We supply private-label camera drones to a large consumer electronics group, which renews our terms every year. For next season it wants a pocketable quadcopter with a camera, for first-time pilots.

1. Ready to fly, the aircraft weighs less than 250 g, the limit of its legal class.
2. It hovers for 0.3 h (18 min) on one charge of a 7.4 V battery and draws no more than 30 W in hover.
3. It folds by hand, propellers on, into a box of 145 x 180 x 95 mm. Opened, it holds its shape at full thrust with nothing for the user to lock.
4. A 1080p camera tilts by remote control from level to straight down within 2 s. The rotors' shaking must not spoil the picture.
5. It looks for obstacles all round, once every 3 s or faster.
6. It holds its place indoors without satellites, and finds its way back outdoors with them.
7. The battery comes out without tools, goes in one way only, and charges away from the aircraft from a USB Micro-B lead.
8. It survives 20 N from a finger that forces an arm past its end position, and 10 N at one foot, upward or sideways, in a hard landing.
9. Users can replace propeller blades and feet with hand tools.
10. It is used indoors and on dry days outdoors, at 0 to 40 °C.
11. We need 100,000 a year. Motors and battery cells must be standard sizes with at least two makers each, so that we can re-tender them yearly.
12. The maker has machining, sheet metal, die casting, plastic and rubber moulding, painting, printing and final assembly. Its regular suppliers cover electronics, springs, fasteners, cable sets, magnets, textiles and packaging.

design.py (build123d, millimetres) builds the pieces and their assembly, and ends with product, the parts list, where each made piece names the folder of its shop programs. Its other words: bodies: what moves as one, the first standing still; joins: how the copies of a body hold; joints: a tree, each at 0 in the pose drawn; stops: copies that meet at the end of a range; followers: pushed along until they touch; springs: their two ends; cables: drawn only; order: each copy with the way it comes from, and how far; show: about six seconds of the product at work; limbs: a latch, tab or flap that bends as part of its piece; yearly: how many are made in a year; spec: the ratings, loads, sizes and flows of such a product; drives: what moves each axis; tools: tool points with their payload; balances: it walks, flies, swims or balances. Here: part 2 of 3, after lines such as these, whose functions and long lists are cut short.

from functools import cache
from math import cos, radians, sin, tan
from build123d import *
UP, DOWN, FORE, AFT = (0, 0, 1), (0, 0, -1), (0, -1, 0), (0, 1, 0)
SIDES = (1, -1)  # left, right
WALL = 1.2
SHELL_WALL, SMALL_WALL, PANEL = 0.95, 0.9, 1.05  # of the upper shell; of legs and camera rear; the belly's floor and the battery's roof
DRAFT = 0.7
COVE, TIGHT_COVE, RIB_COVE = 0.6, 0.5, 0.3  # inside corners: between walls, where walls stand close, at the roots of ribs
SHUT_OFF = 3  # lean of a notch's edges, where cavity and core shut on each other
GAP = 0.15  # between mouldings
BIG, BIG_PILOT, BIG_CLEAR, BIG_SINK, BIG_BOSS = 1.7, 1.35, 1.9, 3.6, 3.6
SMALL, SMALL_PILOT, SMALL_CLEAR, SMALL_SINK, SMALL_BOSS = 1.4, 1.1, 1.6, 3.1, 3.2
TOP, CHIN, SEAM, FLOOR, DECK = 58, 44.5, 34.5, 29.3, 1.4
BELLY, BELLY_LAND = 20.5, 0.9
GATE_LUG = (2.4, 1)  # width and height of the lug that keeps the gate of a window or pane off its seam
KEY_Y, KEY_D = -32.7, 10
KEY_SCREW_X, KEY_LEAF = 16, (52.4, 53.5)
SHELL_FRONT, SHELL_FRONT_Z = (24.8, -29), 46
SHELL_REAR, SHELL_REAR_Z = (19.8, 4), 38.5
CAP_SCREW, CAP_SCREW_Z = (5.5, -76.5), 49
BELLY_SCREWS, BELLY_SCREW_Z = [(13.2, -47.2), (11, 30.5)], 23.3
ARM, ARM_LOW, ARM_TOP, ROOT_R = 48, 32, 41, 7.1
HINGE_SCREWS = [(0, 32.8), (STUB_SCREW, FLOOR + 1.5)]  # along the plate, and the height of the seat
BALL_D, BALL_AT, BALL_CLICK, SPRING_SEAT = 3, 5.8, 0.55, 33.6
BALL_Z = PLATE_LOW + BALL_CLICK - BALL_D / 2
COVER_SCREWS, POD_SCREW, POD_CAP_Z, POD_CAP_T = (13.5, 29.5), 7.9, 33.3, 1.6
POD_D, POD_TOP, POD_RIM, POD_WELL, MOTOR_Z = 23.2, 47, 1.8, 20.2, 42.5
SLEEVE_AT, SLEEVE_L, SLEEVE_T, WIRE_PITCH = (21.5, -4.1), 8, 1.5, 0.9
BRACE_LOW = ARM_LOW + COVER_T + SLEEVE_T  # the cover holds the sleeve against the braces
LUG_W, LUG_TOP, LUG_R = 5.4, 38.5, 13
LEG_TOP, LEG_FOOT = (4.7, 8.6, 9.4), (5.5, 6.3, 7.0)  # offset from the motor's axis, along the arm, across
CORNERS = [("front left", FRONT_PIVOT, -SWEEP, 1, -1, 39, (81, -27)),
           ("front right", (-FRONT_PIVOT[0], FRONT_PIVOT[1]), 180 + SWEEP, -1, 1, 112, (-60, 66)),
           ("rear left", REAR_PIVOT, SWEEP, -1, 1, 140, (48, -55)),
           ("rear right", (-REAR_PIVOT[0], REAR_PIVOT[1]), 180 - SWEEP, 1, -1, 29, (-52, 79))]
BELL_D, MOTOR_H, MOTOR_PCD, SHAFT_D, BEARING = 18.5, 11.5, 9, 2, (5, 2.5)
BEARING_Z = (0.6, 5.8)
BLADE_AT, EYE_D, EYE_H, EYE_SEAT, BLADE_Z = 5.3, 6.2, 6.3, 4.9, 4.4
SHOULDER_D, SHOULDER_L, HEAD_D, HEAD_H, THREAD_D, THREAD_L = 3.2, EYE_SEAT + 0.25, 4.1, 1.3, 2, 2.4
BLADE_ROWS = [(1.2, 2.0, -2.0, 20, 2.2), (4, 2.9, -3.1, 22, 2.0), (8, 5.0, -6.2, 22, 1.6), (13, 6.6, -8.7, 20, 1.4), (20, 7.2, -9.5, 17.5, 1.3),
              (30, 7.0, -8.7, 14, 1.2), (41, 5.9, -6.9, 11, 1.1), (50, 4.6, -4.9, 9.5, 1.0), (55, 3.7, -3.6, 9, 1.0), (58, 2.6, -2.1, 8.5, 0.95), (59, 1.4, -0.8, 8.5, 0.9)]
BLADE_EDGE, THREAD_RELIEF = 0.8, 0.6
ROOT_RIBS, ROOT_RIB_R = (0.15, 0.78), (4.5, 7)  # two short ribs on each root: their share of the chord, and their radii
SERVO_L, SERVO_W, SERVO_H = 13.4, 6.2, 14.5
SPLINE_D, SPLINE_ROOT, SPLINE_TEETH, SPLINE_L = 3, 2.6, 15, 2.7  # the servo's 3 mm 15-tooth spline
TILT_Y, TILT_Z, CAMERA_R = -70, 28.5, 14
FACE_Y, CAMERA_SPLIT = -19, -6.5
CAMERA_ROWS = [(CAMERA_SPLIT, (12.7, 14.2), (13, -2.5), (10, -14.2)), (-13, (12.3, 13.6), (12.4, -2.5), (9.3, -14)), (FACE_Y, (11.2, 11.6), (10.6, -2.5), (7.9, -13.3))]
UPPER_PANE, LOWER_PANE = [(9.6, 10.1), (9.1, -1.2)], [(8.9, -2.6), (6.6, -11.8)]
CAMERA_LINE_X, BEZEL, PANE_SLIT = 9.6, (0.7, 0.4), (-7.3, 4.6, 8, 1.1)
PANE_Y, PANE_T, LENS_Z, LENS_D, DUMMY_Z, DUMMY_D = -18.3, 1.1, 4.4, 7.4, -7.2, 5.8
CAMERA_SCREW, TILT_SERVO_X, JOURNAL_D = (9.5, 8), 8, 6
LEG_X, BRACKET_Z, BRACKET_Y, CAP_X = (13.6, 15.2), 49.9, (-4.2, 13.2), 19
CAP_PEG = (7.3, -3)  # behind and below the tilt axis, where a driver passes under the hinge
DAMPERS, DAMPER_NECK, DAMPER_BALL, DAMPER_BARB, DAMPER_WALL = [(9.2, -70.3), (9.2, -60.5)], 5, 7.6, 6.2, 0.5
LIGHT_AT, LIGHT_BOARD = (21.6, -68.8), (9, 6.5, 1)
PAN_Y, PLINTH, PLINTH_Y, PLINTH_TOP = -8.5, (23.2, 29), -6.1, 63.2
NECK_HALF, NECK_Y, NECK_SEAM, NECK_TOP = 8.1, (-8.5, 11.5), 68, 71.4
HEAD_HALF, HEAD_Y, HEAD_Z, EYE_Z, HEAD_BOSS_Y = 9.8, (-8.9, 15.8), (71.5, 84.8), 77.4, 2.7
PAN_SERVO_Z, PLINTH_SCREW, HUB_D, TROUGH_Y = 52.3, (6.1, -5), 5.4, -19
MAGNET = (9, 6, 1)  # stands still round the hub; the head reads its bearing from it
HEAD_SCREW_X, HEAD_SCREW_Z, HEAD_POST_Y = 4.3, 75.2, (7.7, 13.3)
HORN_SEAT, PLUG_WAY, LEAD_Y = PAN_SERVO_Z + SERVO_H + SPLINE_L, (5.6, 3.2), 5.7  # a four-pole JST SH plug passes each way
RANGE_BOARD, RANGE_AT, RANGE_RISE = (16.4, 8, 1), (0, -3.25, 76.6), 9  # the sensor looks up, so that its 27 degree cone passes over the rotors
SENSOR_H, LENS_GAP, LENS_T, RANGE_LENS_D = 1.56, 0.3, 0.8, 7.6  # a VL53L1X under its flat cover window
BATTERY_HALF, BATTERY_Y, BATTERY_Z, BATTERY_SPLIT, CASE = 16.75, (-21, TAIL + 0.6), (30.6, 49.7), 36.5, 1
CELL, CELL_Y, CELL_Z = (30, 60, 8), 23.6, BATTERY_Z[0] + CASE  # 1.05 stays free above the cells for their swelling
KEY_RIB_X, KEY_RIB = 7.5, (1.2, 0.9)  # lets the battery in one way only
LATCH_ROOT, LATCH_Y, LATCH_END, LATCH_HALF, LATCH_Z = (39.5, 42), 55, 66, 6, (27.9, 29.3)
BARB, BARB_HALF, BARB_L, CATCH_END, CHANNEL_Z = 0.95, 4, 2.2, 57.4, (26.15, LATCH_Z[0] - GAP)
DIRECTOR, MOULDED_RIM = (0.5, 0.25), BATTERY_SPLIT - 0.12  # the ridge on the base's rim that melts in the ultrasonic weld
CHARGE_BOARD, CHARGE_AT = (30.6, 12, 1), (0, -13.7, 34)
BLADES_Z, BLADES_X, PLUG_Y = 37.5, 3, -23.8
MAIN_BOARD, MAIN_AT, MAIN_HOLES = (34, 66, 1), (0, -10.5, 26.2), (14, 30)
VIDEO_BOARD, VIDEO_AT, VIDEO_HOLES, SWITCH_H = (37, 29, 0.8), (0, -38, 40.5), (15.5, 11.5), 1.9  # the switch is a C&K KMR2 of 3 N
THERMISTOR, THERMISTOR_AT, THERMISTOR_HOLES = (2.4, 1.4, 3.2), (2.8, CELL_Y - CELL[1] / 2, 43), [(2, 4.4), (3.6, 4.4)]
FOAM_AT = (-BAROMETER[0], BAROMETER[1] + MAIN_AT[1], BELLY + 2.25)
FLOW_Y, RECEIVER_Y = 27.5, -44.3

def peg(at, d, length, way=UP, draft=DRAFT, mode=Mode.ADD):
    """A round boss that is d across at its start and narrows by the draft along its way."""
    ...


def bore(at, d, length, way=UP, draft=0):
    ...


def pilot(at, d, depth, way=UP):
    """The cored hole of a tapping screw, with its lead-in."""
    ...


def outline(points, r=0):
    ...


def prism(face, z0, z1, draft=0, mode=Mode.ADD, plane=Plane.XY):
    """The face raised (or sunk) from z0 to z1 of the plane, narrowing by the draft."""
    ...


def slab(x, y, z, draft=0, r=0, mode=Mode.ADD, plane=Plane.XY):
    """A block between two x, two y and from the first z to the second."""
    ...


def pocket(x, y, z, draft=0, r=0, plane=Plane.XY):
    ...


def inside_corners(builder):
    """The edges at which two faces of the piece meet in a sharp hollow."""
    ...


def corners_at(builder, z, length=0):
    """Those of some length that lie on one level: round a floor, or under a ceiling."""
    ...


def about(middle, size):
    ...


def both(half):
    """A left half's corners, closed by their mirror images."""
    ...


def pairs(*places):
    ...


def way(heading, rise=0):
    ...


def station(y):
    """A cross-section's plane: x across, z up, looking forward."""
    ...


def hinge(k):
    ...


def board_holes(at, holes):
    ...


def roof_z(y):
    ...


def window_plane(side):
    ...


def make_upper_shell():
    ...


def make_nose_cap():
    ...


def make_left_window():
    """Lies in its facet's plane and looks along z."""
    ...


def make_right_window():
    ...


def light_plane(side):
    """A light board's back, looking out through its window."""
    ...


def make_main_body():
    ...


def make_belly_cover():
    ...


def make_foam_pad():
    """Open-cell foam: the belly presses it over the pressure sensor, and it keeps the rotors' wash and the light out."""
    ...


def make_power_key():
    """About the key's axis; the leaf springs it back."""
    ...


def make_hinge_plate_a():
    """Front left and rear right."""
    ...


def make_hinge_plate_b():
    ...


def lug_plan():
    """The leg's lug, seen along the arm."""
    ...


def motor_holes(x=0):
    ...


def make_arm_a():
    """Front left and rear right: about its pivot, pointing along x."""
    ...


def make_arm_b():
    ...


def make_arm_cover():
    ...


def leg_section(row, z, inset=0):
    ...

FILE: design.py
def make_leg():
    """About the motor's axis: the pod's cap, the hollow leg and the lug that keys it."""
    cap_top = POD_CAP_Z + POD_CAP_T
    with BuildPart() as lug:
        with BuildSketch(Plane.XZ):
            Polygon((9.9, cap_top), (9.8, POD_CAP_Z + 0.5), (10.1, ARM_LOW - 0.8), (LUG_R - 0.8, ARM_LOW - 0.8), (LUG_R, POD_CAP_Z + 0.5), (LUG_R - 0.3, LUG_TOP), (10.3, LUG_TOP), align=None)
        revolve(axis=Axis.Z)
        prism(lug_plan(), 5, 15, mode=Mode.INTERSECT, plane=Plane.YZ)
    with BuildPart() as leg:
        loft([leg_section(LEG_FOOT, 0), leg_section(LEG_TOP, POD_CAP_Z)], ruled=True)
        chamfer(leg.edges().group_by(Axis.Z)[0], 0.5)
        peg((0, 0, POD_CAP_Z), POD_D - 2 * WALL - 2 * GAP - 0.1, POD_CAP_T, draft=0)
        with BuildSketch(Plane.XY.offset(cap_top)):  # cored out on the side away from the leg
            Circle(POD_SCREW + 0.7)
            with Locations((-SMALL_BOSS / 2 - 0.4, 0)):
                Rectangle(POD_D, POD_D, align=(Align.MIN, Align.CENTER), mode=Mode.SUBTRACT)
            fillet(vertices(), 1)
        extrude(amount=SMALL_WALL - POD_CAP_T, mode=Mode.SUBTRACT)
        add(lug.part)
        loft([leg_section(LEG_FOOT, 1.5, SMALL_WALL), leg_section(LEG_TOP, cap_top, SMALL_WALL)], ruled=True, mode=Mode.SUBTRACT)
        for s in SIDES:
            bore((0, s * POD_SCREW, POD_CAP_Z), SMALL_CLEAR, 2)
    return leg.part


def make_wire_sleeve():
    """Binds a motor's three wires; its flat top lies on z = 0."""
    with BuildPart() as sleeve:
        with BuildSketch(Plane.YZ), Locations((0, -SLEEVE_T / 2)):
            SlotOverall(2 * WIRE_PITCH + SLEEVE_T, SLEEVE_T)
            SlotOverall(3 * WIRE_PITCH, WIRE_PITCH, mode=Mode.SUBTRACT)
        extrude(amount=SLEEVE_L / 2, both=True)
    return sleeve.part


def make_detent_ball():
    with BuildPart() as ball:
        Sphere(BALL_D / 2)
    return ball.part


SPRING_D, SPRING_WIRE, SPRING_FREE, SPRING_COILS = 2.9, 0.45, 6.4, 4  # the ball lies in its pocket on the free spring
SPRING_FITTED = BALL_Z - 1.12 - SPRING_SEAT  # the ball nests in the end coil


def make_detent_spring():
    with BuildPart() as spring:
        peg((0, 0, 0), SPRING_D, SPRING_FITTED, draft=0)
        bore((0, 0, 0), SPRING_D - 2 * SPRING_WIRE, SPRING_FITTED)
    return spring.part


# ---------------------------------------------------------------- motors and blades

def make_motor_base():
    with BuildPart() as base:
        with BuildSketch():
            Circle(7.8)
            with PolarLocations(8.4, 4):
                Circle(2.6, mode=Mode.SUBTRACT)
            with Locations(*motor_holes()):
                Circle(1, mode=Mode.SUBTRACT)  # M2 on a 9 mm circle
        extrude(amount=2.8)
        peg((0, 0, 0), 6.4, BEARING_Z[1] + BEARING[1], draft=0)
        bore((0, 0, 0), 4.2, MOTOR_H)
        bore((0, 0, 0), BEARING[0], BEARING_Z[0] + BEARING[1])
        bore((0, 0, BEARING_Z[1]), BEARING[0], BEARING[1])
    return base.part


def make_motor_stator():
    """15 x 4, nine wound teeth."""
    with BuildPart() as stator:
        with BuildSketch(Plane.XY.offset(4)):
            Circle(7.5)
            Circle(6.8, mode=Mode.SUBTRACT)
            with PolarLocations(7, 9, 20):
                Rectangle(2, 1.2, mode=Mode.SUBTRACT)
            Circle(4.1)
            Circle(3.2, mode=Mode.SUBTRACT)
        extrude(amount=4)
        with Locations((0, 0, 6)), PolarLocations(5.35, 9):
            Box(3.1, 2.5, 5.4)
    return stator.part


def make_motor_bearing():
    with BuildPart() as bearing:
        peg((0, 0, 0), *BEARING, draft=0)
        bore((0, 0, 0), SHAFT_D + 0.04, BEARING[1])
    return bearing.part


def make_motor_ring():
    """The steel ring with its twelve magnets."""
    with BuildPart() as ring:
        peg((0, 0, 3.3), BELL_D - 0.1, 2.8, draft=0)
        peg((0, 0, 6.1), BELL_D - 0.8, 2.4, draft=0)
        bore((0, 0, 0), 15.5, MOTOR_H)
        with Locations((0, 0, 6)), PolarLocations(7.8, 12):
            Box(1.2, 0.8, 6, mode=Mode.SUBTRACT)
    return ring.part


def make_motor_bell():
    with BuildPart() as bell:
        peg((0, 0, 6.1), BELL_D, MOTOR_H - 6.1, draft=0)
        peg((0, 0, MOTOR_H), 4, 1.6, draft=0)
        fillet(bell.edges().group_by(Axis.Z)[-1] + bell.edges().group_by(Axis.Z)[-3].sort_by(SortBy.LENGTH)[-1:], 0.5)
        bore((0, 0, 6.1), BELL_D - 0.8, 2.9)
        peg((0, 0, -0.6), SHAFT_D, MOTOR_H, draft=0)
        peg((0, 0, BEARING_Z[1] + BEARING[1] + 0.05), 3, 1, draft=0)
        peg((0, 0, BEARING_Z[0] - 0.45), 3.4, 0.4, draft=0)  # retaining clip
        for a in (60, 120, 240, 300):
            bore(way(a) * 5.9 + Vector(0, 0, 8.5), 4, 4)
        for s in SIDES:
            bore((s * BLADE_AT, 0, 8.5), THREAD_D, 4)
            bore((s * BLADE_AT, 0, MOTOR_H), THREAD_D + 0.1, THREAD_RELIEF, DOWN)
    return bell.part


def blade_point(row, f, lift):
    """A point of a blade section: f of the chord behind the leading edge, and lift above the camber line."""
    r, lead, trail, pitch, _ = row
    y = lead + f * (trail - lead)
    camber = 0.14 * (lead - trail) * f * (1 - f) if 0 <= f <= 1 else 0
    return Vector(r, y, BLADE_Z + y * tan(radians(pitch)) + camber + lift)


@cache
def blade_rows(count=26):
    """Sections along the fair curves through the blade's rows, closer together toward the tip."""
    run = [0]
    for a, b in zip(BLADE_ROWS, BLADE_ROWS[1:]):
        run.append(run[-1] + (Vector(b[:3]) - Vector(a[:3])).length)
    steps = [v / run[-1] for v in run]
    plan = Edge.make_spline([row[:3] for row in BLADE_ROWS], parameters=steps)
    form = Edge.make_spline([(row[0], *row[3:]) for row in BLADE_ROWS], parameters=steps)
    at = lambda curve, t: tuple(curve.geom_adaptor().Value(t).Coord())
    return [(*at(plan, t), *at(form, t)[1:]) for t in (1 - (1 - k / (count - 1)) ** 1.3 for k in range(count))]


def blade_section(row):
    foil = [(0, 0), (0.1, 0.65), (0.3, 1), (0.6, 0.8), (1, 0)]
    upper, lower = ([blade_point(row, f, s * (BLADE_EDGE + t * (row[4] - BLADE_EDGE)) / 2) for f, t in foil] for s in SIDES)
    return Face(Wire([Edge.make_spline(upper, parameters=[f for f, _ in foil]), Edge.make_line(upper[-1], lower[-1]),
                      Edge.make_spline(lower, parameters=[f for f, _ in foil]), Edge.make_line(lower[0], upper[0])]))


def make_blade_ccw():
    """About its pivot, pointing along x."""
    with BuildPart() as blade:
        loft([blade_section(row) for row in blade_rows()])
        rows = [min(blade_rows(), key=lambda row: abs(row[0] - r)) for r in ROOT_RIB_R]
        for f in ROOT_RIBS:
            inner, outer = (blade_point(row, f, 0.36 * row[4]) for row in rows)
            slab((0, (outer - inner).length), about(0, 1), (-0.4, 0.4), 25, plane=Plane(inner, x_dir=outer - inner, z_dir=(outer - inner).cross(Vector(AFT))))
        peg((0, 0, BLADE_Z), EYE_D, BLADE_Z, DOWN)
        peg((0, 0, BLADE_Z), EYE_D, EYE_H - BLADE_Z)
        bore((0, 0, 0), SHOULDER_D + 0.2, EYE_H)
        bore((0, 0, EYE_SEAT), HEAD_D + 0.25, 2)
    return blade.part


def make_blade_cw():
    with BuildPart() as blade:
        add(make_blade_ccw())
        mirror(about=Plane.XZ, mode=Mode.REPLACE)
    return blade.part


SOCKET_AF, SOCKET_DEPTH, THREAD_PITCH = 2, 1.6, 0.4


def make_blade_screw():
    """A shoulder screw; the shoulder stands on z = 0."""
    with BuildPart() as screw:
        peg((0, 0, SHOULDER_L), HEAD_D, HEAD_H, draft=0)
        fillet(screw.edges().group_by(Axis.Z)[-1], 0.4)
        peg((0, 0, 0), SHOULDER_D, SHOULDER_L, draft=0)
        peg((0, 0, 0), THREAD_D, THREAD_L, DOWN, 0)
        with BuildSketch(Plane.XY.offset(SHOULDER_L + HEAD_H)):
            RegularPolygon(SOCKET_AF / 2, 6, major_radius=False)
        extrude(amount=-SOCKET_DEPTH, mode=Mode.SUBTRACT)
    return screw.part


# ---------------------------------------------------------------- camera

def camera_outline(row, inset=0):
    (wt, zt), (wm, zm), (wb, zb) = row[1:]
    return outline(both([(wb - inset, zb + inset), (wm - inset, zm), (wt - inset, zt - inset)]), 2.4 - inset)


def camera_section(row, inset=0, y=None):
    return station(row[0] if y is None else y) * camera_outline(row, inset)


def pane_plan(corners, inset=0):
    (w0, z0), (w1, z1) = corners
    return outline(both([(w1 - inset, z1 + inset), (w0 - inset, z0 - inset)]), 1 - inset)


@cache
def camera_front_room():
    back = PANE_Y + PANE_T + 1
    with BuildPart() as room:
        loft([camera_section(CAMERA_ROWS[0], WALL), camera_section(CAMERA_ROWS[1], WALL), camera_section(CAMERA_ROWS[2], 0.4, back)], ruled=True)
        for s in SIDES:
            bore((s * CAMERA_SCREW[0], CAMERA_SPLIT, CAMERA_SCREW[1]), SMALL_BOSS, 11, FORE, -DRAFT)
            pocket((s * CAMERA_SCREW[0], s * 13), about(CAMERA_SCREW[1], SMALL_BOSS - 0.2), (0, 11), -DRAFT, plane=station(CAMERA_SPLIT))
    return room.part


def make_camera_front():
    """About the tilt axis."""
    back = PANE_Y + PANE_T + 1
    with BuildPart() as lines:  # two grooves along its top
        for s in SIDES:
            slab(about(s * CAMERA_LINE_X, 0.5), (FACE_Y + 1, CAMERA_SPLIT), (5, CAMERA_R + 1))
        loft([camera_section(row, 0.2) for row in CAMERA_ROWS], mode=Mode.SUBTRACT)
    with BuildPart() as shell:
        loft([camera_section(row) for row in CAMERA_ROWS])
        add(camera_front_room(), mode=Mode.SUBTRACT)
        prism(camera_outline(CAMERA_ROWS[2], BEZEL[0]), 0, -BEZEL[1], mode=Mode.SUBTRACT, plane=station(FACE_Y))
        add(lines.part, mode=Mode.SUBTRACT)
        for corners in (UPPER_PANE, LOWER_PANE):
            prism(pane_plan(corners), 0, -3, mode=Mode.SUBTRACT, plane=station(PANE_Y + PANE_T).offset(3))
            pocket(about(0, GATE_LUG[0] + 0.4), (corners[0][1] - 1.3, corners[0][1] + 0.6), (0, -WALL), r=RIB_COVE, plane=station(PANE_Y + PANE_T))  # for the pane's lug
        peg((0, PANE_Y + PANE_T, DUMMY_Z), DUMMY_D, PANE_T + 0.2, FORE, 0)  # the lower lens is a dummy
        bore((0, PANE_Y - 0.2, DUMMY_Z), 2.4, 0.4, AFT, 30)
        bore((0, back, DUMMY_Z), DUMMY_D - 2, 0.8, FORE)
        bore((0, back, LENS_Z), LENS_D + 0.15, 3, FORE)
        slab(about(0, 5), about(DUMMY_Z - 2.6, 1.2), (0, back + SERVO_W / 2 + 0.1), 0.5, plane=station(back))  # holds the servo in its nest
        for s in SIDES:
            pilot((s * CAMERA_SCREW[0], CAMERA_SPLIT, CAMERA_SCREW[1]), SMALL_PILOT, 8, FORE)
    return shell.part


@cache
def camera_drum(inset=0):
    """The camera's rear: round about the tilt axis, so that it clears the chin."""
    row, r = CAMERA_ROWS[0], CAMERA_R - inset
    with BuildPart() as drum:
        with BuildSketch(Plane.YZ):
            with BuildLine():
                Polyline((0, r), (CAMERA_SPLIT, r + 0.15), (CAMERA_SPLIT, -r - 0.15), (0, -r))
                ThreePointArc((0, -r), (r, 0), (0, r))
            make_face()
        extrude(amount=15, both=True)
        prism(camera_outline(row, inset), 0, CAMERA_SPLIT - CAMERA_R - 1, DRAFT, Mode.INTERSECT, station(CAMERA_SPLIT))
    return drum.part


@cache
def camera_rear_room():
    x, z = (TILT_SERVO_X - SERVO_H - 0.12, TILT_SERVO_X + 0.12), (SERVO_W / 2 - SERVO_L - 0.12, SERVO_W / 2 + 0.12)
    with BuildPart() as room:
        add(camera_drum(SMALL_WALL))
        for s in SIDES:
            bore((s * CAMERA_SCREW[0], CAMERA_SPLIT, CAMERA_SCREW[1]), SMALL_SINK + 2, 20, AFT, -0.5)
            pocket((s * CAMERA_SCREW[0], s * 14), about(CAMERA_SCREW[1], SMALL_SINK + 1.8), (0, -20), -0.5, plane=station(CAMERA_SPLIT))
        # the servo's nest: a rib under each end and one down the middle
        for y in (z[0] + 1.5, z[1] - 1.5):
            pocket(about(0, 28 if y < 0 else 7), about(y, 1.1), (0, -15), -0.5, plane=station(-1))
        pocket(about(0, 1.1), (-15, z[1] + 1.3), (0, -15), -0.5, plane=station(-1))
        slab(x, z, (0, -SERVO_W / 2 - 2.1), 0.5, plane=station(-2))
        add(camera_drum(SMALL_WALL), mode=Mode.INTERSECT)
    return room.part


def make_camera_rear():
    with BuildPart() as shell:
        add(camera_drum())
        add(camera_rear_room(), mode=Mode.SUBTRACT)
        for s in SIDES:
            bore((s * 10, 0, 0), JOURNAL_D + 0.15, 5, (s, 0, 0))
            bore((s * CAMERA_SCREW[0], CAMERA_SPLIT + 1, CAMERA_SCREW[1]), SMALL_SINK, 20, AFT, -0.5)
            bore((s * CAMERA_SCREW[0], CAMERA_SPLIT, CAMERA_SCREW[1]), SMALL_CLEAR, 2, AFT)
        pocket(about(0, 10), about(7.6, 3.4), (0, -7), -DRAFT, 0.6, station(8))  # the leads leave here
        seat = lambda edge: abs(edge.center().Y - SERVO_W / 2 - 0.1) < 0.01  # stays square for the servo's case
        corners = inside_corners(shell).filter_by_position(Axis.Y, CAMERA_SPLIT + 1.5, CAMERA_R)
        fillet(corners.filter_by(lambda edge: edge.center().Z < CAMERA_SCREW[1] + 2 and not seat(edge)), TIGHT_COVE)
        fillet(inside_corners(shell).sort_by(SortBy.LENGTH)[-2:], TIGHT_COVE)  # above the screws' bosses
    return shell.part


def pane(corners, z, d):
    with BuildPart() as glass:
        prism(pane_plan(corners, 0.1), 0, PANE_T)
        top = corners[0][1] - 0.1
        slab(about(0, GATE_LUG[0]), (top - 1, top), (0, -GATE_LUG[1]))  # takes the gate, and is hooked in first
        bore((0, z, 0), d + 0.15, PANE_T)
    return glass.part


def make_upper_pane():
    with BuildPart() as glass:
        add(pane(UPPER_PANE, LENS_Z, LENS_D))
        with BuildSketch(), Locations(PANE_SLIT[:2]):
            SlotOverall(*PANE_SLIT[2:], rotation=90)
        extrude(amount=PANE_T, mode=Mode.SUBTRACT)
    return glass.part


def make_lower_pane():
    return pane(LOWER_PANE, DUMMY_Z, DUMMY_D)


def make_camera_module():
    """Its lens looks along z; the holder's face lies on z = 0."""
    with BuildPart() as module:
        slab(about(0, 9.5), about(0, 9.5), (0, -4.5), r=1)
        slab(about(0, 12), about(0, 12), (-4.5, -5.5), r=1)
        peg((0, 0, 0), LENS_D, 2.3, draft=0)
        bore((0, 0, 2.3), 4.6, 0.6, DOWN, 60)
    return module.part


def spline_plan(grow=0):
    radii = (SPLINE_D / 2 + grow, SPLINE_ROOT / 2 + grow) * SPLINE_TEETH
    return outline([tuple(way(180 * n / SPLINE_TEETH) * r)[:2] for n, r in enumerate(radii)])


def make_servo_case():
    """The output's axis is z, the case's top lies on z = 0 and runs toward y."""
    with BuildPart() as case:
        slab(about(0, SERVO_W), (-SERVO_W / 2, SERVO_L - SERVO_W / 2), (0, -SERVO_H), r=0.5)
        bore((0, 0, 0), SPLINE_D + 0.06, 3, DOWN)
    return case.part


def make_servo_output():
    with BuildPart() as output:
        peg((0, 0, 0), SPLINE_D, 2.95, DOWN, 0)
        prism(spline_plan(-0.005), 0, SPLINE_L)
        bore((0, 0, SPLINE_L), SMALL_PILOT, 3.6, DOWN)  # for the horn's screw
    return output.part


def make_camera_bracket():
    """About the tilt axis."""
    z = BRACKET_Z - TILT_Z
    with BuildPart() as bracket:
        slab(about(0, 2 * LEG_X[1]), BRACKET_Y, (z, z + WALL), r=1)
        for s in SIDES:
            slab((s * (LEG_X[0] - 0.25), s * (LEG_X[1] + 0.25)), (-5.3, 10.3), (z + WALL, -5.5), 0.5)
            peg((s * (LEG_X[1] - 0.5), *CAP_PEG), SMALL_BOSS + 0.2, CAP_X - 2.2 - LEG_X[1] + 0.5, (s, 0, 0), 0)
            bore((s * CAP_X, 0, 0), JOURNAL_D + 0.1, 7, (-s, 0, 0))
            pilot((s * (CAP_X - 2.2), *CAP_PEG), SMALL_PILOT, 5, (-s, 0, 0))
        for x, y in pairs(*DAMPERS):
            bore((x, y - TILT_Y, z), DAMPER_NECK, 2)
        pocket(about(0, 11), (5, 14), (z - 1, z + 2), r=1.5)  # way for the camera's leads
    return bracket.part


CAP_DEPTH, CAP_JOURNAL = CAP_X - LEG_X[1] - GAP, CAP_X - TILT_SERVO_X - 0.3


def cap_screw(side):
    """Where a cap's screw lies, seen along its journal."""
    return side * CAP_PEG[1], CAP_PEG[0]


def bearing_cap(side):
    """Its axis is z, its outer face lies on z = 0."""
    x, y = cap_screw(side)
    with BuildPart() as room:
        slab(about(0, 9.8), (-4.1, 9.9), (CAP_DEPTH, 1.1), r=0.9)
        bore((x, y, 1.1), SMALL_SINK + 2.6, 1.1)  # seat of its screw
    with BuildPart() as cap:
        slab(about(0, 12), (-5.2, 11), (CAP_DEPTH, 0), 3, 2)
        chamfer(cap.edges().group_by(Axis.Z)[0], 0.5)
        add(room.part, mode=Mode.SUBTRACT)
        peg((0, 0, 1.1), JOURNAL_D, CAP_JOURNAL - 1.1, draft=0.5)
        chamfer(cap.edges().group_by(Axis.Z)[-1], 0.3)
        bore((x, y, 0), SMALL_SINK, 1.2)
        bore((x, y, 0), SMALL_CLEAR, 3)
    return cap.part


def make_pivot_cap():
    """The left one: its journal takes the servo's spline."""
    with BuildPart() as cap:
        add(bearing_cap(1))
        prism(Rot(0, 0, -90) * spline_plan(0.03), CAP_JOURNAL, CAP_JOURNAL - SPLINE_L, mode=Mode.SUBTRACT)
        bore((0, 0, CAP_JOURNAL - SPLINE_L), SPLINE_ROOT - 0.1, CAP_JOURNAL - SPLINE_L - 1.1, DOWN, 0.5)
    return cap.part


def make_peg_cap():
    """The right one: its journal is a plain hollow peg."""
    with BuildPart() as cap:
        add(bearing_cap(-1))
        bore((0, 0, CAP_JOURNAL), JOURNAL_D - 2 * WALL, CAP_JOURNAL - 1.1, DOWN, 0.5)
    return cap.part


DAMPER_H, DAMPER_BULGE = BRACKET_Z - CHIN - DECK, (DAMPER_BALL - DAMPER_NECK) / 2
DAMPER_R = (DAMPER_BULGE ** 2 + DAMPER_H ** 2 / 4) / (2 * DAMPER_BULGE)


def make_damper():
    """A thin hollow ball that stands on the chin's upper face; each end is pinched through its hole."""
    neck, ball, barb = DAMPER_NECK / 2, DAMPER_BALL / 2, DAMPER_BARB / 2
    inside, low, high = neck - DAMPER_WALL, -DECK, DAMPER_H + WALL
    with BuildPart() as damper:
        with BuildSketch(Plane.XZ):
            with BuildLine():
                Polyline((neck, 0), (neck, low), (barb, low), (barb, low - 0.4), (neck, low - 1), (inside, low - 1),
                         (inside, high + 1), (neck, high + 1), (barb, high + 0.4), (barb, high), (neck, high), (neck, DAMPER_H))
                ThreePointArc((neck, DAMPER_H), (ball, DAMPER_H / 2), (neck, 0))
            make_face()
            with Locations((ball - DAMPER_R, DAMPER_H / 2)):
                Circle(DAMPER_R - DAMPER_WALL, mode=Mode.SUBTRACT)
        revolve(axis=Axis.Z)
    return damper.part


# ---------------------------------------------------------------- obstacle head

@cache
def plinth_room():
    w, l = PLINTH
    with BuildPart() as room:
        slab(about(0, w - 2.2), about(PLINTH_Y - PAN_Y, l - 2.2), (TOP - 1.2, PLINTH_TOP - 1.2), 6, 1.4)
        slab(about(0, 2 * NECK_HALF - 2.2), (NECK_Y[0] + 1, NECK_Y[1] - 1), (PLINTH_TOP - 1.2, PAN_SERVO_Z + SERVO_H + 0.05), DRAFT, 0.6)
        for x, y in pairs(PLINTH_SCREW):
            bore((x, y - PAN_Y, TOP - 2), SMALL_BOSS, 12, UP, -DRAFT)
    return room.part


def make_plinth():
    """About the pan axis."""
    w, l = PLINTH
    with BuildPart() as plinth:
        slab(about(0, w), about(PLINTH_Y - PAN_Y, l), (TOP - 1.2, PLINTH_TOP), 6, 2.5)
        chamfer(plinth.edges().group_by(Axis.Z)[-1], 0.9)
        slab(about(0, 2 * NECK_HALF), NECK_Y, (PLINTH_TOP, NECK_SEAM), DRAFT, 1.6)
        add(plinth_room(), mode=Mode.SUBTRACT)
        prism(outline([(-30, TOP), (0, TOP), (20, roof_z(20)), (20, 40), (-30, 40)]), -20, 20, mode=Mode.SUBTRACT, plane=Plane.YZ.shift_origin((0, -PAN_Y, 0)))
        bore((0, 0, NECK_SEAM), HUB_D + 0.3, 2, DOWN)
        for a in (-30, 90, 210):  # pips that centre the magnet
            peg(way(a) * (MAGNET[0] / 2 + 0.7) + Vector(0, 0, NECK_SEAM), 1.3, 0.6, draft=10)
        pocket(about(0, PLUG_WAY[0]), about(-LEAD_Y - 0.1, PLUG_WAY[1] - 0.1), (NECK_SEAM, NECK_SEAM - 2), r=0.5)  # way for the range board's lead
        for x, y in pairs(PLINTH_SCREW):
            pilot((x, y - PAN_Y, TOP), SMALL_PILOT, 7)
    return plinth.part


def make_pan_magnet():
    with BuildPart() as ring:
        peg((0, 0, 0), MAGNET[0], MAGNET[2], draft=0)
        bore((0, 0, 0), MAGNET[1], MAGNET[2])
    return ring.part


RANGE_PLANE = Plane(RANGE_AT, x_dir=(1, 0, 0), z_dir=way(-90, RANGE_RISE))  # the range board's back, about the pan axis


def make_neck():
    low, z = NECK_SEAM + 0.3, NECK_TOP
    hub = PAN_SERVO_Z + SERVO_H + 0.3
    foot, head = (RANGE_PLANE.from_local_coords((0, v, 0)) for v in (-RANGE_BOARD[1] / 2 - 0.5, RANGE_BOARD[1] / 2 - 1))
    toe = RANGE_PLANE.from_local_coords((0, -RANGE_BOARD[1] / 2, RANGE_BOARD[2] + 0.05))
    with BuildPart() as neck:
        slab(about(0, 2 * HEAD_HALF - 2 * WALL - 0.3), (HEAD_Y[0] + WALL + GAP, HEAD_Y[1] - WALL - GAP), (z, z + WALL), r=0.7)
        slab(about(0, 2 * NECK_HALF), NECK_Y, (z, low), DRAFT, 1.6)
        pocket(about(0, 2 * NECK_HALF - 2.6), (NECK_Y[0] + 1.9, NECK_Y[1] - 1.3), (low, z), DRAFT, 0.6)
        peg((0, 0, z), HUB_D, z - hub, DOWN, 0.5)
        prism(spline_plan(0.04), hub, HORN_SEAT, mode=Mode.SUBTRACT)
        bore((0, 0, HORN_SEAT), SMALL_CLEAR, 2)
        bore((0, 0, HORN_SEAT + WALL), SMALL_SINK, 3)
        pocket(about(0, PLUG_WAY[0]), about(LEAD_Y, PLUG_WAY[1]), (z, z + 2), r=0.5)
        for s in SIDES:  # posts for the cap's screws
            slab(about(s * HEAD_SCREW_X, SMALL_BOSS), HEAD_POST_Y, (z + WALL, HEAD_SCREW_Z + SMALL_BOSS / 2), DRAFT)
            pilot((s * HEAD_SCREW_X, HEAD_POST_Y[1], HEAD_SCREW_Z), SMALL_PILOT, 4.5, FORE)
        for s in SIDES:  # the range board leans on two posts, with its foot behind two toes
            prism(outline([(foot.Y, foot.Z), (head.Y, head.Z), (head.Y + 1.2, head.Z), (head.Y + 2.6, foot.Z)]), s * 7.2, s * 8.35, plane=Plane.YZ)
            slab((s * 5, s * RANGE_BOARD[0] / 2), (toe.Y - 1.1, toe.Y), (z + WALL, z + 2))
    return neck.part


@cache
def head_room():
    z0, z1 = HEAD_Z
    with BuildPart() as room:
        slab(about(0, 2 * HEAD_HALF - 2 * WALL), (HEAD_Y[0] + WALL, HEAD_Y[1] - WALL), (z0, z1 - WALL), DRAFT, 0.8)
        for s in SIDES:  # pads for its screws
            pocket(about(s * HEAD_SCREW_X, SMALL_SINK + 2), (HEAD_POST_Y[1], HEAD_Y[1]), (NECK_TOP + WALL, z1), -DRAFT)
    return room.part


def make_head_cap():
    z0, z1 = HEAD_Z
    with BuildPart() as cap:
        slab(about(0, 2 * HEAD_HALF), HEAD_Y, HEAD_Z, DRAFT, 1.2)
        fillet(cap.edges().group_by(Axis.Z)[-1], 0.6)
        for s in SIDES:
            peg((s * (HEAD_HALF - 0.5), HEAD_BOSS_Y, EYE_Z), 7.4, 1.6, (s, 0, 0), 8)
            bore((s * (HEAD_HALF + 1.1), HEAD_BOSS_Y, EYE_Z), 3.2, 1.2, (-s, 0, 0), 8)
        add(head_room(), mode=Mode.SUBTRACT)
        fillet(inside_corners(cap).filter_by_position(Axis.Z, HEAD_SCREW_Z, z1).filter_by_position(Axis.X, WALL / 2 - HEAD_HALF, HEAD_HALF - WALL / 2), COVE)
        bore((0, HEAD_Y[0], EYE_Z), 6.8, 2, AFT)
        bore((0, HEAD_Y[0], EYE_Z), 7.8, 0.5, AFT, 45)
        for s in SIDES:
            bore((s * HEAD_SCREW_X, HEAD_POST_Y[1] + WALL, HEAD_SCREW_Z), SMALL_SINK, 2, AFT)
            bore((s * HEAD_SCREW_X, HEAD_Y[1], HEAD_SCREW_Z), SMALL_CLEAR, 3, FORE)
    return cap.part

def make_range_lens():
    """Its skirt stands on the range board, round the sensor; a black bar parts the emitter from the receiver."""
    with BuildPart() as lens:
        peg((0, 0, 0), RANGE_LENS_D, SENSOR_H + LENS_GAP + LENS_T, draft=0)
        bore((0, 0, 0), RANGE_LENS_D - 1.2, SENSOR_H + LENS_GAP)
        slab(about(0, 0.8), about(0, RANGE_LENS_D - 1), (SENSOR_H, SENSOR_H + LENS_GAP))
    return lens.part


# ---------------------------------------------------------------- battery

USB_Y = CHARGE_AT[1]


def socket_windows(up):
    with BuildPart() as windows:
        slab(about(0, 14.7), (BATTERY_Y[0] - 1, BATTERY_Y[0] + CASE + 0.6), (BATTERY_SPLIT, BLADES_Z + up * 2.6), SHUT_OFF)  # blade socket
        slab((BATTERY_HALF - CASE - 0.5, BATTERY_HALF + 1), about(USB_Y, 8.6), (BATTERY_SPLIT, BATTERY_SPLIT + up * 1.7), SHUT_OFF)  # USB Micro-B
    return windows.part


def battery_half(top):
    """A half of the case, from the weld line up or down."""
    up = 1 if top else -1
    end = BATTERY_Z[top]
    inside = end - PANEL if top else end + CASE
    with BuildPart() as case:
        slab(about(0, 2 * BATTERY_HALF), BATTERY_Y, (BATTERY_SPLIT, end), DRAFT, 1.6)
        fillet(case.edges().group_by(Axis.Z)[-top], 1.2 if top else 0.6)
        pocket(about(0, 2 * BATTERY_HALF - 2 * CASE), (BATTERY_Y[0] + CASE, BATTERY_Y[1] - CASE), (BATTERY_SPLIT, inside), DRAFT, 0.8)
        board = CHARGE_AT[2] + top * CHARGE_BOARD[2] + top * 0.05
        for s in SIDES:  # posts that grip the charging board's corners
            for y in (BATTERY_Y[0] + CASE + 0.7, CHARGE_AT[1] + CHARGE_BOARD[1] / 2 - 0.5):
                slab((s * 13.8, s * (BATTERY_HALF - CASE + 0.2)), about(y, 1.9), (inside, BATTERY_SPLIT if top else board), 0.5)
                if top:
                    slab((s * 13.95, s * CHARGE_BOARD[0] / 2), (y - 0.5, y + 0.7), (BATTERY_SPLIT, board))
        fillet(inside_corners(case).filter_by_position(Axis.Z, BATTERY_SPLIT + 1, end) if top else corners_at(case, end + CASE), CASE / 2)
        add(socket_windows(up), mode=Mode.SUBTRACT)
    return case.part


def make_battery_base():
    """As welded. Its latch is pinched against the lid's grip, and the same two fingers draw the battery out."""
    floor, (low, high) = BATTERY_Z[0] + CASE, LATCH_Z
    with BuildPart() as case:
        add(battery_half(0))
        prism(outline([(LATCH_ROOT[0], BATTERY_Z[0]), (LATCH_ROOT[0] + 0.3, low), (LATCH_END - 2.4, low), (LATCH_END - 1.2, low - 1.2), (LATCH_END, low - 1.2),
                       (LATCH_END, high - 0.2), (LATCH_ROOT[1], high + 0.05), (LATCH_ROOT[1] - 0.4, high + 0.45), (LATCH_ROOT[1] - 0.4, BATTERY_Z[0])]), -LATCH_HALF, LATCH_HALF, plane=Plane.YZ)
        prism(outline([(LATCH_ROOT[1], BATTERY_Z[0]), (BATTERY_Y[1], BATTERY_Z[0]), (BATTERY_Y[1], BATTERY_Z[0] + 0.13)]), -LATCH_HALF - 1, LATCH_HALF + 1, mode=Mode.SUBTRACT, plane=Plane.YZ)
        prism(outline([(LATCH_Y - BARB_L, low), (LATCH_Y - 0.4, low - BARB), (LATCH_Y, low - BARB), (LATCH_Y, low)]), -BARB_HALF, BARB_HALF, plane=Plane.YZ)
        slab(about(0, 20), about(CHARGE_AT[1] + CHARGE_BOARD[1] / 2 + 0.65, 1.15), (floor, BATTERY_SPLIT), 0.5)
        rear = BATTERY_Y[1] - CASE
        slab(about(0, 22), (rear - 1.25, rear + 0.2), (floor, BATTERY_SPLIT), 0.5)
        slab(about(0, 21.8), (rear - 1.15, rear - 0.08), (BATTERY_SPLIT, BATTERY_SPLIT + 1.2))  # tongue that locates the lid for welding
    return case.part


def battery_base_as_moulded():
    """An energy director runs along its rim, but for the two sockets; its melt spreads over the rim and fills it up to the weld line."""
    (w, h), rim = DIRECTOR, MOULDED_RIM
    x, (front, rear) = BATTERY_HALF - CASE / 2, (BATTERY_Y[0] + CASE / 2, BATTERY_Y[1] - CASE / 2)
    runs = [((-x, front + 1), (-x, rear - 1)), ((x, USB_Y + 4.6), (x, rear - 1)), ((1 - x, rear), (x - 1, rear)), ((1 - x, front), (-7.6, front)), ((7.6, front), (x - 1, front))]
    with BuildPart() as case:
        add(make_battery_base())
        for start, end in runs:
            along = Vector(end) - Vector(start)
            section = Plane((*start, rim), x_dir=Vector(UP).cross(along), z_dir=along)
            pocket(about(0, CASE + 0.1), (0, BATTERY_SPLIT - rim), (0, along.length), plane=section)
            prism(outline([(-w / 2, 0), (w / 2, 0), (0, h)]), 0, along.length, plane=section)
    return case.part


def make_battery_lid():
    with BuildPart() as case:
        add(battery_half(1))
        slab(about(0, 2 * LATCH_HALF + 2), (BATTERY_Y[1] - 0.6, LATCH_END - 1), (BATTERY_SPLIT, BATTERY_SPLIT + 1.4), r=0.4)  # grip
        slab(about(0, 2 * LATCH_HALF + 1), (LATCH_END - 2.4, LATCH_END - 1.1), (BATTERY_SPLIT + 1.4, BATTERY_SPLIT + 2.8), 5)  # its lip
        slab(about(KEY_RIB_X, KEY_RIB[0]), (BATTERY_Y[0] + 2, BATTERY_Y[1] - 2), (BATTERY_Z[1], BATTERY_Z[1] + KEY_RIB[1]), 5)
        fillet(corners_at(case, BATTERY_Z[1]), RIB_COVE)
        fillet(corners_at(case, BATTERY_SPLIT + 1.4).sort_by(Axis.Y)[0], COVE)
    return case.part


def make_cell():
    with BuildPart() as cell:
        slab(about(0, CELL[0]), about(0, CELL[1]), (0, CELL[2]))
        fillet(cell.edges().filter_by(Axis.Y), 1.5)
    return cell.part


def make_battery_socket():
    """Stands on the charging board, its mouth at y = 0."""
    z = BLADES_Z - CHARGE_AT[2] - CHARGE_BOARD[2]
    with BuildPart() as socket:
        slab(about(0, 14), (0, 6.5), (0, 5))
        for s in SIDES:
            pocket(about(s * BLADES_X, 0.8), (0, 5.6), about(z, 3.3))
            pocket(about(s * BLADES_X, 2), about(z, 4.5), (0, -0.6), 45, plane=station(0))  # lead-in
    return socket.part


def make_battery_plug():
    """Stands on the main board's back, its blades point along y."""
    z = BLADES_Z - MAIN_AT[2]
    with BuildPart() as plug:
        slab(about(0, 14), about(0, 5), (0, z + 2.5), r=0.5)
        for s in SIDES:
            slab(about(s * BLADES_X, 0.8), (2.5, 7.5), about(z, 3))
    return plug.part


# ---------------------------------------------------------------- boards and modules

def bare_board(size, holes=None, d=0, r=1):
    with BuildPart() as board:
        slab(about(0, size[0]), about(0, size[1]), (0, size[2]), r=r)
        for x, y in board_holes((0, 0), holes) if holes else ():
            bore((x, y, 0), d, size[2])
    return board.part


def make_main_board():
    return bare_board(MAIN_BOARD, MAIN_HOLES, SMALL_CLEAR, 2)


def make_video_board():
    return bare_board(VIDEO_BOARD, VIDEO_HOLES, BIG_CLEAR, 2)


def make_charging_board():
    return bare_board(CHARGE_BOARD)


def make_range_board():
    return bare_board(RANGE_BOARD)


def make_light_board():
    return bare_board(LIGHT_BOARD)


def make_thermistor():
    """A bead that lies against the cells' ends."""
    with BuildPart() as bead:
        slab(about(0, THERMISTOR[0]), (-THERMISTOR[1], 0), about(0, THERMISTOR[2]), r=0.4)
    return bead.part


def make_flow_camera():
    with BuildPart() as module:
        slab(about(0, 9), about(0, 9), (0, 4.2), r=0.5)
        peg((0, 0, 0), 5, 0.9, DOWN, 0)
    return module.part


def make_receiver():
    """The ceramic patch faces up, at z = 0."""
    with BuildPart() as module:
        slab(about(0, 11.5), about(0, 11.5), (0, -2.5), r=1)
        slab(about(0, 17), about(0, 11.5), (-2.5, -5.3), r=0.5)
    return module.part


# ---------------------------------------------------------------- screws

def pan_screw(d, length, head, high, point):
    """The head bears on z = 0, the shank points down."""
    with BuildPart() as screw:
        with BuildSketch(Plane.XZ):
            Polygon((0, high), (0.33 * head, high), (head / 2, 0.55 * high), (head / 2, 0), (d / 2, 0), (d / 2, point - length), (max(d / 2 - point, 0.15), -length), (0, -length), align=None)
        revolve(axis=Axis.Z)
        with BuildSketch(Plane.XY.offset(high)):
            Rectangle(0.55 * head, 0.13 * head)
            Rectangle(0.13 * head, 0.55 * head)
        extrude(amount=-0.55 * high, mode=Mode.SUBTRACT)
    return screw.part


def make_body_screw():
    return pan_screw(BIG, 6, 3.2, 1.4, 1.36)


def make_long_screw():
    return pan_screw(BIG, 12, 3.2, 1.4, 1.36)


def make_hinge_screw():
    return pan_screw(BIG, 8, 3.2, 1.4, 1.36)


def make_small_screw():
    return pan_screw(SMALL, 5, 2.7, 1.15, 1.12)


def make_short_screw():
    return pan_screw(SMALL, 4, 2.7, 1.15, 1.12)


def make_motor_screw():
    return pan_screw(2, 4, 4, 1.6, 0.24)


# ---------------------------------------------------------------- places

def facing(at, head):
    """A screw at that place, with its head toward that way."""
    return Location(Plane(at, z_dir=head))


def motor(k):
    return hinge(k) * Pos(ARM, 0, MOTOR_Z)


def rotor(k):
    return Pos(motor(k).position) * Rot(0, 0, CORNERS[k][5])


def blade_pivot(k, j):
    return rotor(k) * Rot(0, 0, 180 * j) * Pos(BLADE_AT, 0, MOTOR_H)


def blade(k, j):
    return blade_pivot(k, j) * Rot(0, 0, CORNERS[k][6][j])


FOUR, TWO = range(4), range(2)
CAMERA, HEAD = Pos(0, TILT_Y, TILT_Z), Pos(0, PAN_Y, 0)
TILT_SERVO = CAMERA * Location(Plane((TILT_SERVO_X, 0, 0), x_dir=AFT, z_dir=(1, 0, 0))) * Rot(0, 0, 180)
PAN_SERVO = HEAD * Pos(0, 0, PAN_SERVO_Z + SERVO_H)


def pivot_cap(s):
    return CAMERA * Location(Plane((s * CAP_X, 0, 0), x_dir=(0, 0, s), z_dir=(-s, 0, 0)))


if __name__ == "__main__":
    arm_a, arm_b, cover, leg, ball, spring, sleeve = make_arm_a(), make_arm_b(), make_arm_cover(), make_leg(), make_detent_ball(), make_detent_spring(), make_wire_sleeve()
    plate_a, plate_b, blade_cw, blade_ccw, blade_screw = make_hinge_plate_a(), make_hinge_plate_b(), make_blade_cw(), make_blade_ccw(), make_blade_screw()
    base, stator, bearing, ring, bell = make_motor_base(), make_motor_stator(), make_motor_bearing(), make_motor_ring(), make_motor_bell()
    case, output, damper, cell, light = make_servo_case(), make_servo_output(), make_damper(), make_cell(), make_light_board()
    screw, long_screw, hinge_screw, small, short, m2 = make_body_screw(), make_long_screw(), make_hinge_screw(), make_small_screw(), make_short_screw(), make_motor_screw()
    assembly = Compound(children=[
        Location() * make_main_body(),  # Main body
        Location() * make_upper_shell(),  # Upper shell
        Location() * make_nose_cap(),  # Nose cap
        Location(window_plane(1)) * make_left_window(),  # Left window
        Location(window_plane(-1)) * make_right_window(),  # Right window
        Location() * make_belly_cover(),  # Belly cover
        Pos(0, KEY_Y, 0) * make_power_key(),  # Power key
        *[hinge(k) * plate_a for k in (0, 3)],  # Hinge plate A
        *[hinge(k) * plate_b for k in (1, 2)],  # Hinge plate B
        *[hinge(k) * arm_a for k in (0, 3)],  # Arm A
        *[hinge(k) * arm_b for k in (1, 2)],  # Arm B
        *[hinge(k) * cover for k in FOUR],  # Arm cover
        *[hinge(k) * Pos(ARM, 0, 0) * leg for k in FOUR],  # Leg
        *[hinge(k) * Pos(SLEEVE_AT[0], CORNERS[k][3] * SLEEVE_AT[1], BRACE_LOW) * sleeve for k in FOUR],  # Wire sleeve
        *[hinge(k) * Pos(BALL_AT, 0, BALL_Z) * ball for k in FOUR],  # Detent ball
        *[hinge(k) * Pos(BALL_AT, 0, SPRING_SEAT) * spring for k in FOUR],  # Detent spring
        *[motor(k) * base for k in FOUR],  # Motor base
        *[motor(k) * stator for k in FOUR],  # Motor stator
        *[motor(k) * Pos(0, 0, z) * bearing for k in FOUR for z in BEARING_Z],  # Motor bearing
        *[rotor(k) * ring for k in FOUR],  # Motor ring
        *[rotor(k) * bell for k in FOUR],  # Motor bell
        *[blade(k, j) * blade_cw for k in (0, 3) for j in TWO],  # Blade CW
        *[blade(k, j) * blade_ccw for k in (1, 2) for j in TWO],  # Blade CCW
        *[blade_pivot(k, j) * blade_screw for k in FOUR for j in TWO],  # Blade screw
        CAMERA * make_camera_bracket(),  # Camera bracket
        *[Pos(x, y, CHIN + DECK) * damper for x, y in pairs(*DAMPERS)],  # Damper
        pivot_cap(1) * make_pivot_cap(),  # Pivot cap
        pivot_cap(-1) * make_peg_cap(),  # Peg cap
        CAMERA * make_camera_front(),  # Camera front
        CAMERA * make_camera_rear(),  # Camera rear
        CAMERA * Location(station(PANE_Y + PANE_T)) * make_upper_pane(),  # Upper pane
        CAMERA * Location(station(PANE_Y + PANE_T)) * make_lower_pane(),  # Lower pane
        CAMERA * Location(station(PANE_Y + PANE_T + 1)) * Pos(0, LENS_Z, 0) * make_camera_module(),  # Camera module
        TILT_SERVO * case,  # Tilt servo
        TILT_SERVO * output,  # Tilt servo output
        HEAD * make_plinth(),  # Plinth
        HEAD * make_neck(),  # Neck
        HEAD * make_head_cap(),  # Head cap
        HEAD * Location(RANGE_PLANE.offset(RANGE_BOARD[2])) * make_range_lens(),  # Range lens
        HEAD * Location(RANGE_PLANE) * make_range_board(),  # Range board
        HEAD * Pos(0, 0, NECK_SEAM) * make_pan_magnet(),  # Pan magnet
        PAN_SERVO * case,  # Pan servo
        PAN_SERVO * output,  # Pan servo output
        Location() * make_battery_base(),  # Battery base
        Location() * make_battery_lid(),  # Battery lid
        *[Pos(0, CELL_Y, CELL_Z + k * CELL[2]) * cell for k in TWO],  # Cell
        Pos(THERMISTOR_AT) * make_thermistor(),  # Thermistor
        Pos(CHARGE_AT) * make_charging_board(),  # Charging board
        Pos(0, BATTERY_Y[0] + 0.1, CHARGE_AT[2] + CHARGE_BOARD[2]) * make_battery_socket(),  # Battery socket
        Pos(0, PLUG_Y, MAIN_AT[2]) * make_battery_plug(),  # Battery plug
        Pos(MAIN_AT) * Rot(0, 180, 0) * make_main_board(),  # Main board
        Pos(VIDEO_AT) * make_video_board(),  # Video board
        *[Location(light_plane(s)) * light for s in SIDES],  # Light board
        Pos(0, FLOW_Y, BELLY + 1.1) * make_flow_camera(),  # Flow camera
        Pos(FOAM_AT) * make_foam_pad(),  # Foam pad
        Pos(0, RECEIVER_Y, TOP - SHELL_WALL) * make_receiver(),  # Receiver
        *[hinge(k) * facing((a, 0, seat), DOWN) * hinge_screw for k in FOUR for a, seat in HINGE_SCREWS],  # Hinge screw
        *[facing((x, y, SHELL_FRONT_Z - WALL), DOWN) * screw for x, y in pairs(SHELL_FRONT)],  # Shell screw
        *[facing((x, y, FLOOR + 1.6), DOWN) * long_screw for x, y in pairs(SHELL_REAR)],  # Long shell screw
        *[facing((x, y, BELLY_SCREW_Z), DOWN) * screw for x, y in pairs(*BELLY_SCREWS)],  # Belly screw
        *[facing((x, y, VIDEO_AT[2] + VIDEO_BOARD[2]), UP) * screw for x, y in board_holes(VIDEO_AT, VIDEO_HOLES)],  # Video board screw
        *[facing((x, y, MAIN_AT[2] - MAIN_BOARD[2]), DOWN) * short for x, y in board_holes(MAIN_AT, MAIN_HOLES)],  # Main board screw
        *[facing((x, y, CAP_SCREW_Z - 1), DOWN) * small for x, y in pairs(CAP_SCREW)],  # Nose screw
        facing((KEY_SCREW_X, KEY_Y, KEY_LEAF[0]), DOWN) * short,  # Key screw
        *[facing((x, y, TOP - SHELL_WALL), DOWN) * small for x, y in pairs(PLINTH_SCREW)],  # Plinth screw
        HEAD * facing((0, 0, HORN_SEAT + WALL), UP) * short,  # Horn screw
        *[HEAD * facing((s * HEAD_SCREW_X, HEAD_POST_Y[1] + WALL, HEAD_SCREW_Z), AFT) * small for s in SIDES],  # Head screw
        *[CAMERA * facing((s * CAMERA_SCREW[0], CAMERA_SPLIT + 1, CAMERA_SCREW[1]), AFT) * small for s in SIDES],  # Camera screw
        *[CAMERA * facing((s * (CAP_X - 1.2), *CAP_PEG), (s, 0, 0)) * short for s in SIDES],  # Pivot screw
        *[hinge(k) * facing((x, 0, ARM_LOW + 1.3), DOWN) * small for k in FOUR for x in COVER_SCREWS],  # Cover screw
        *[hinge(k) * facing((ARM, s * POD_SCREW, POD_CAP_Z), DOWN) * small for k in FOUR for s in SIDES],  # Leg screw
        *[motor(k) * facing((x, y, -1.5), DOWN) * m2 for k in FOUR for x, y in motor_holes()],  # Motor screw
    ])


# ---------------------------------------------------------------- the product

GREY, BLACK, DARK, SMOKE = "#9a9da6 plastic", "#1c1c1e plastic", "#3c3d43 plastic", "#26272a plastic"
MOTOR = "brushless outrunner motor 1504, 2300 KV, 7.4 V, 4 A"
TILT_UNIT, PAN_UNIT = "sub-micro servo 2 g, 5 V, 0.015 N m", "sub-micro servo 2 g, continuous rotation, 5 V, 0.015 N m, 0.08 s per 60 degrees"


def moulded(name, finish=GREY, material="ABS"):
    return {name: {"folder": name.lower().replace(" ", "_"), "material": material, "finish": finish}}


def board(name):
    return moulded(name, "green plastic", "FR4")


def bought(name, sold_as, material, finish, grams, **more):
    return {name: {"bought": sold_as, "material": material, "finish": finish, "grams": grams, **more}}


def tapped(d, pitch, places, z0, z1):
    return [{"male": False, "d": d, "pitch": pitch, "from": [x, y, z0], "to": [x, y, z1]} for x, y in places]


def copies(name, *numbers):
    return [f"{name}-{n}" for n in numbers]


def of_corner(name, k, each=1):
    return copies(name, *range(each * k + 1, each * (k + 1) + 1))


def xyz(place, *shift):
    return [round(v, 3) for v in (place * Pos(*shift or (0, 0, 0))).position]


PLATES = ["Hinge plate A-1", "Hinge plate B-1", "Hinge plate B-2", "Hinge plate A-2"]
ARMS = ["Arm A-1", "Arm B-1", "Arm B-2", "Arm A-2"]
BLADES = [copies("Blade CW", 1, 2), copies("Blade CCW", 1, 2), copies("Blade CCW", 3, 4), copies("Blade CW", 3, 4)]
NAMES = [corner[0] for corner in CORNERS]

PIECES = {}
for entry in (
        *[moulded(n) for n in ("Main body", "Upper shell", "Nose cap", "Belly cover", "Power key", "Hinge plate A", "Hinge plate B", "Arm A", "Arm B", "Arm cover", "Leg",
                               "Pivot cap", "Peg cap", "Camera front", "Camera rear", "Battery base", "Battery lid")],
        *[moulded(n, BLACK) for n in ("Camera bracket", "Plinth", "Neck", "Head cap")],
        *[moulded(n, SMOKE, "PC") for n in ("Left window", "Right window", "Upper pane", "Lower pane")],
        *[moulded(n, DARK, "PA6-GF30") for n in ("Blade CW", "Blade CCW")],
        moulded("Damper", "black rubber", "silicone"), moulded("Foam pad", "black rubber", "foam"),
        moulded("Detent spring", "spring steel", "spring steel"), moulded("Blade screw", "nickel", "bolt steel 23MnB4"),
        *[board(n) for n in ("Main board", "Video board", "Charging board", "Light board")], moulded("Range board", "black plastic", "FR4"),
        bought("Motor base", MOTOR, "aluminium 6061", "black anodised", 1.1, threads=tapped(2, 0.4, motor_holes(), 0, 2.8)),
        bought("Motor stator", MOTOR, "copper on silicon steel", "copper", 3.3),
        bought("Motor bearing", MOTOR, "bearing steel", "steel", 0.2),
        bought("Motor ring", MOTOR, "steel and NdFeB", "blackened steel", 2.1),
        bought("Motor bell", MOTOR, "aluminium 6061", "aluminium", 2.1, threads=tapped(THREAD_D, THREAD_PITCH, pairs((BLADE_AT, 0)), MOTOR_H - THREAD_RELIEF, MOTOR_H - 2.5)),
        bought("Tilt servo", TILT_UNIT, "ABS", "dark blue plastic", 1.9), bought("Tilt servo output", TILT_UNIT, "acetal", "white plastic", 0.1),
        bought("Pan servo", PAN_UNIT, "ABS", "dark blue plastic", 1.9), bought("Pan servo output", PAN_UNIT, "acetal", "white plastic", 0.1),
        bought("Camera module", "camera module 1080p with lens, 3.3 V 0.3 W", "PC", "#77787c plastic", 1.5),
        bought("Flow camera", "optical flow camera module, 3.3 V 0.1 W", "PC", "black plastic", 0.6),
        bought("Receiver", "satellite receiver module with compass and patch aerial, 3.3 V 0.1 W", "ceramic", "#c9b79a plastic", 3),
        bought("Wire sleeve", "heat-shrink sleeve 3.2 mm, cut to 8 mm", "polyolefin", "black rubber", 0.02),
        bought("Range lens", "infrared cover window 7.6 mm with light barrier, for a time-of-flight sensor", "acrylic", "#101014 plastic", 0.07),
        bought("Pan magnet", "ring magnet 9 x 6 x 1, magnetised across its diameter", "NdFeB", "nickel", 0.27),
        bought("Thermistor", "NTC thermistor bead 100 k on leads", "epoxy", "black plastic", 0.03),
        bought("Cell", "lithium polymer pouch cell 803060, 3.7 V, 1500 mAh, 25C", "lithium polymer", "aluminium", 31),
        bought("Battery socket", "blade battery connector socket, 2 poles, 15 A", "PA6", "black plastic", 0.8),
        bought("Battery plug", "blade battery connector plug, 2 poles, 15 A", "PA6", "black plastic", 1.3),
        {"Detent ball": {"bought": "BALL 3"}, "Motor screw": {"bought": "ISO7045 M2x4"}, "Long shell screw": {"bought": "TAPPING 1.7x12"}, "Hinge screw": {"bought": "TAPPING 1.7x8"}},
        {f"{n} screw": {"bought": "TAPPING 1.7x6"} for n in ("Shell", "Belly", "Video board")},
        {f"{n} screw": {"bought": "TAPPING 1.4x5"} for n in ("Nose", "Plinth", "Head", "Camera", "Cover", "Leg")},
        {f"{n} screw": {"bought": "TAPPING 1.4x4"} for n in ("Main board", "Key", "Horn", "Pivot")}):
    PIECES.update(entry)
PIECES["Blade screw"]["threads"] = [{"male": True, "d": THREAD_D, "pitch": THREAD_PITCH, "from": [0, 0, 0], "to": [0, 0, -THREAD_L]}]

BODIES = {"frame": ["Main body-1"],
          "camera": ["Camera front-1", "Camera rear-1", "Upper pane-1", "Lower pane-1", "Camera module-1", "Tilt servo-1", *copies("Camera screw", 1, 2)],
          "head": ["Neck-1", "Head cap-1", "Range lens-1", "Range board-1", "Pan servo output-1", "Horn screw-1", *copies("Head screw", 1, 2)]}
JOINTS = [{"name": "camera tilt", "type": "hinge", "on": "frame", "moves": "camera", "at": xyz(CAMERA), "axis": [1, 0, 0], "range": [0, 90]},
          {"name": "head pan", "type": "hinge", "on": "frame", "moves": "head", "at": xyz(PAN_SERVO), "axis": UP, "range": [-180, 180]}]
DRIVES = [{"joint": "camera tilt", "by": ["Tilt servo output-1", "Tilt servo-1"], "rated": 0.01, "peak": 0.015, "speed": 60},
          {"joint": "head pan", "by": ["Pan servo-1", "Pan servo output-1"], "rated": 0.01, "peak": 0.015, "speed": 250}]
STOPS, FOLLOWERS, SPRINGS, STRAIGHT, STOWED = [], [], [], {}, {}
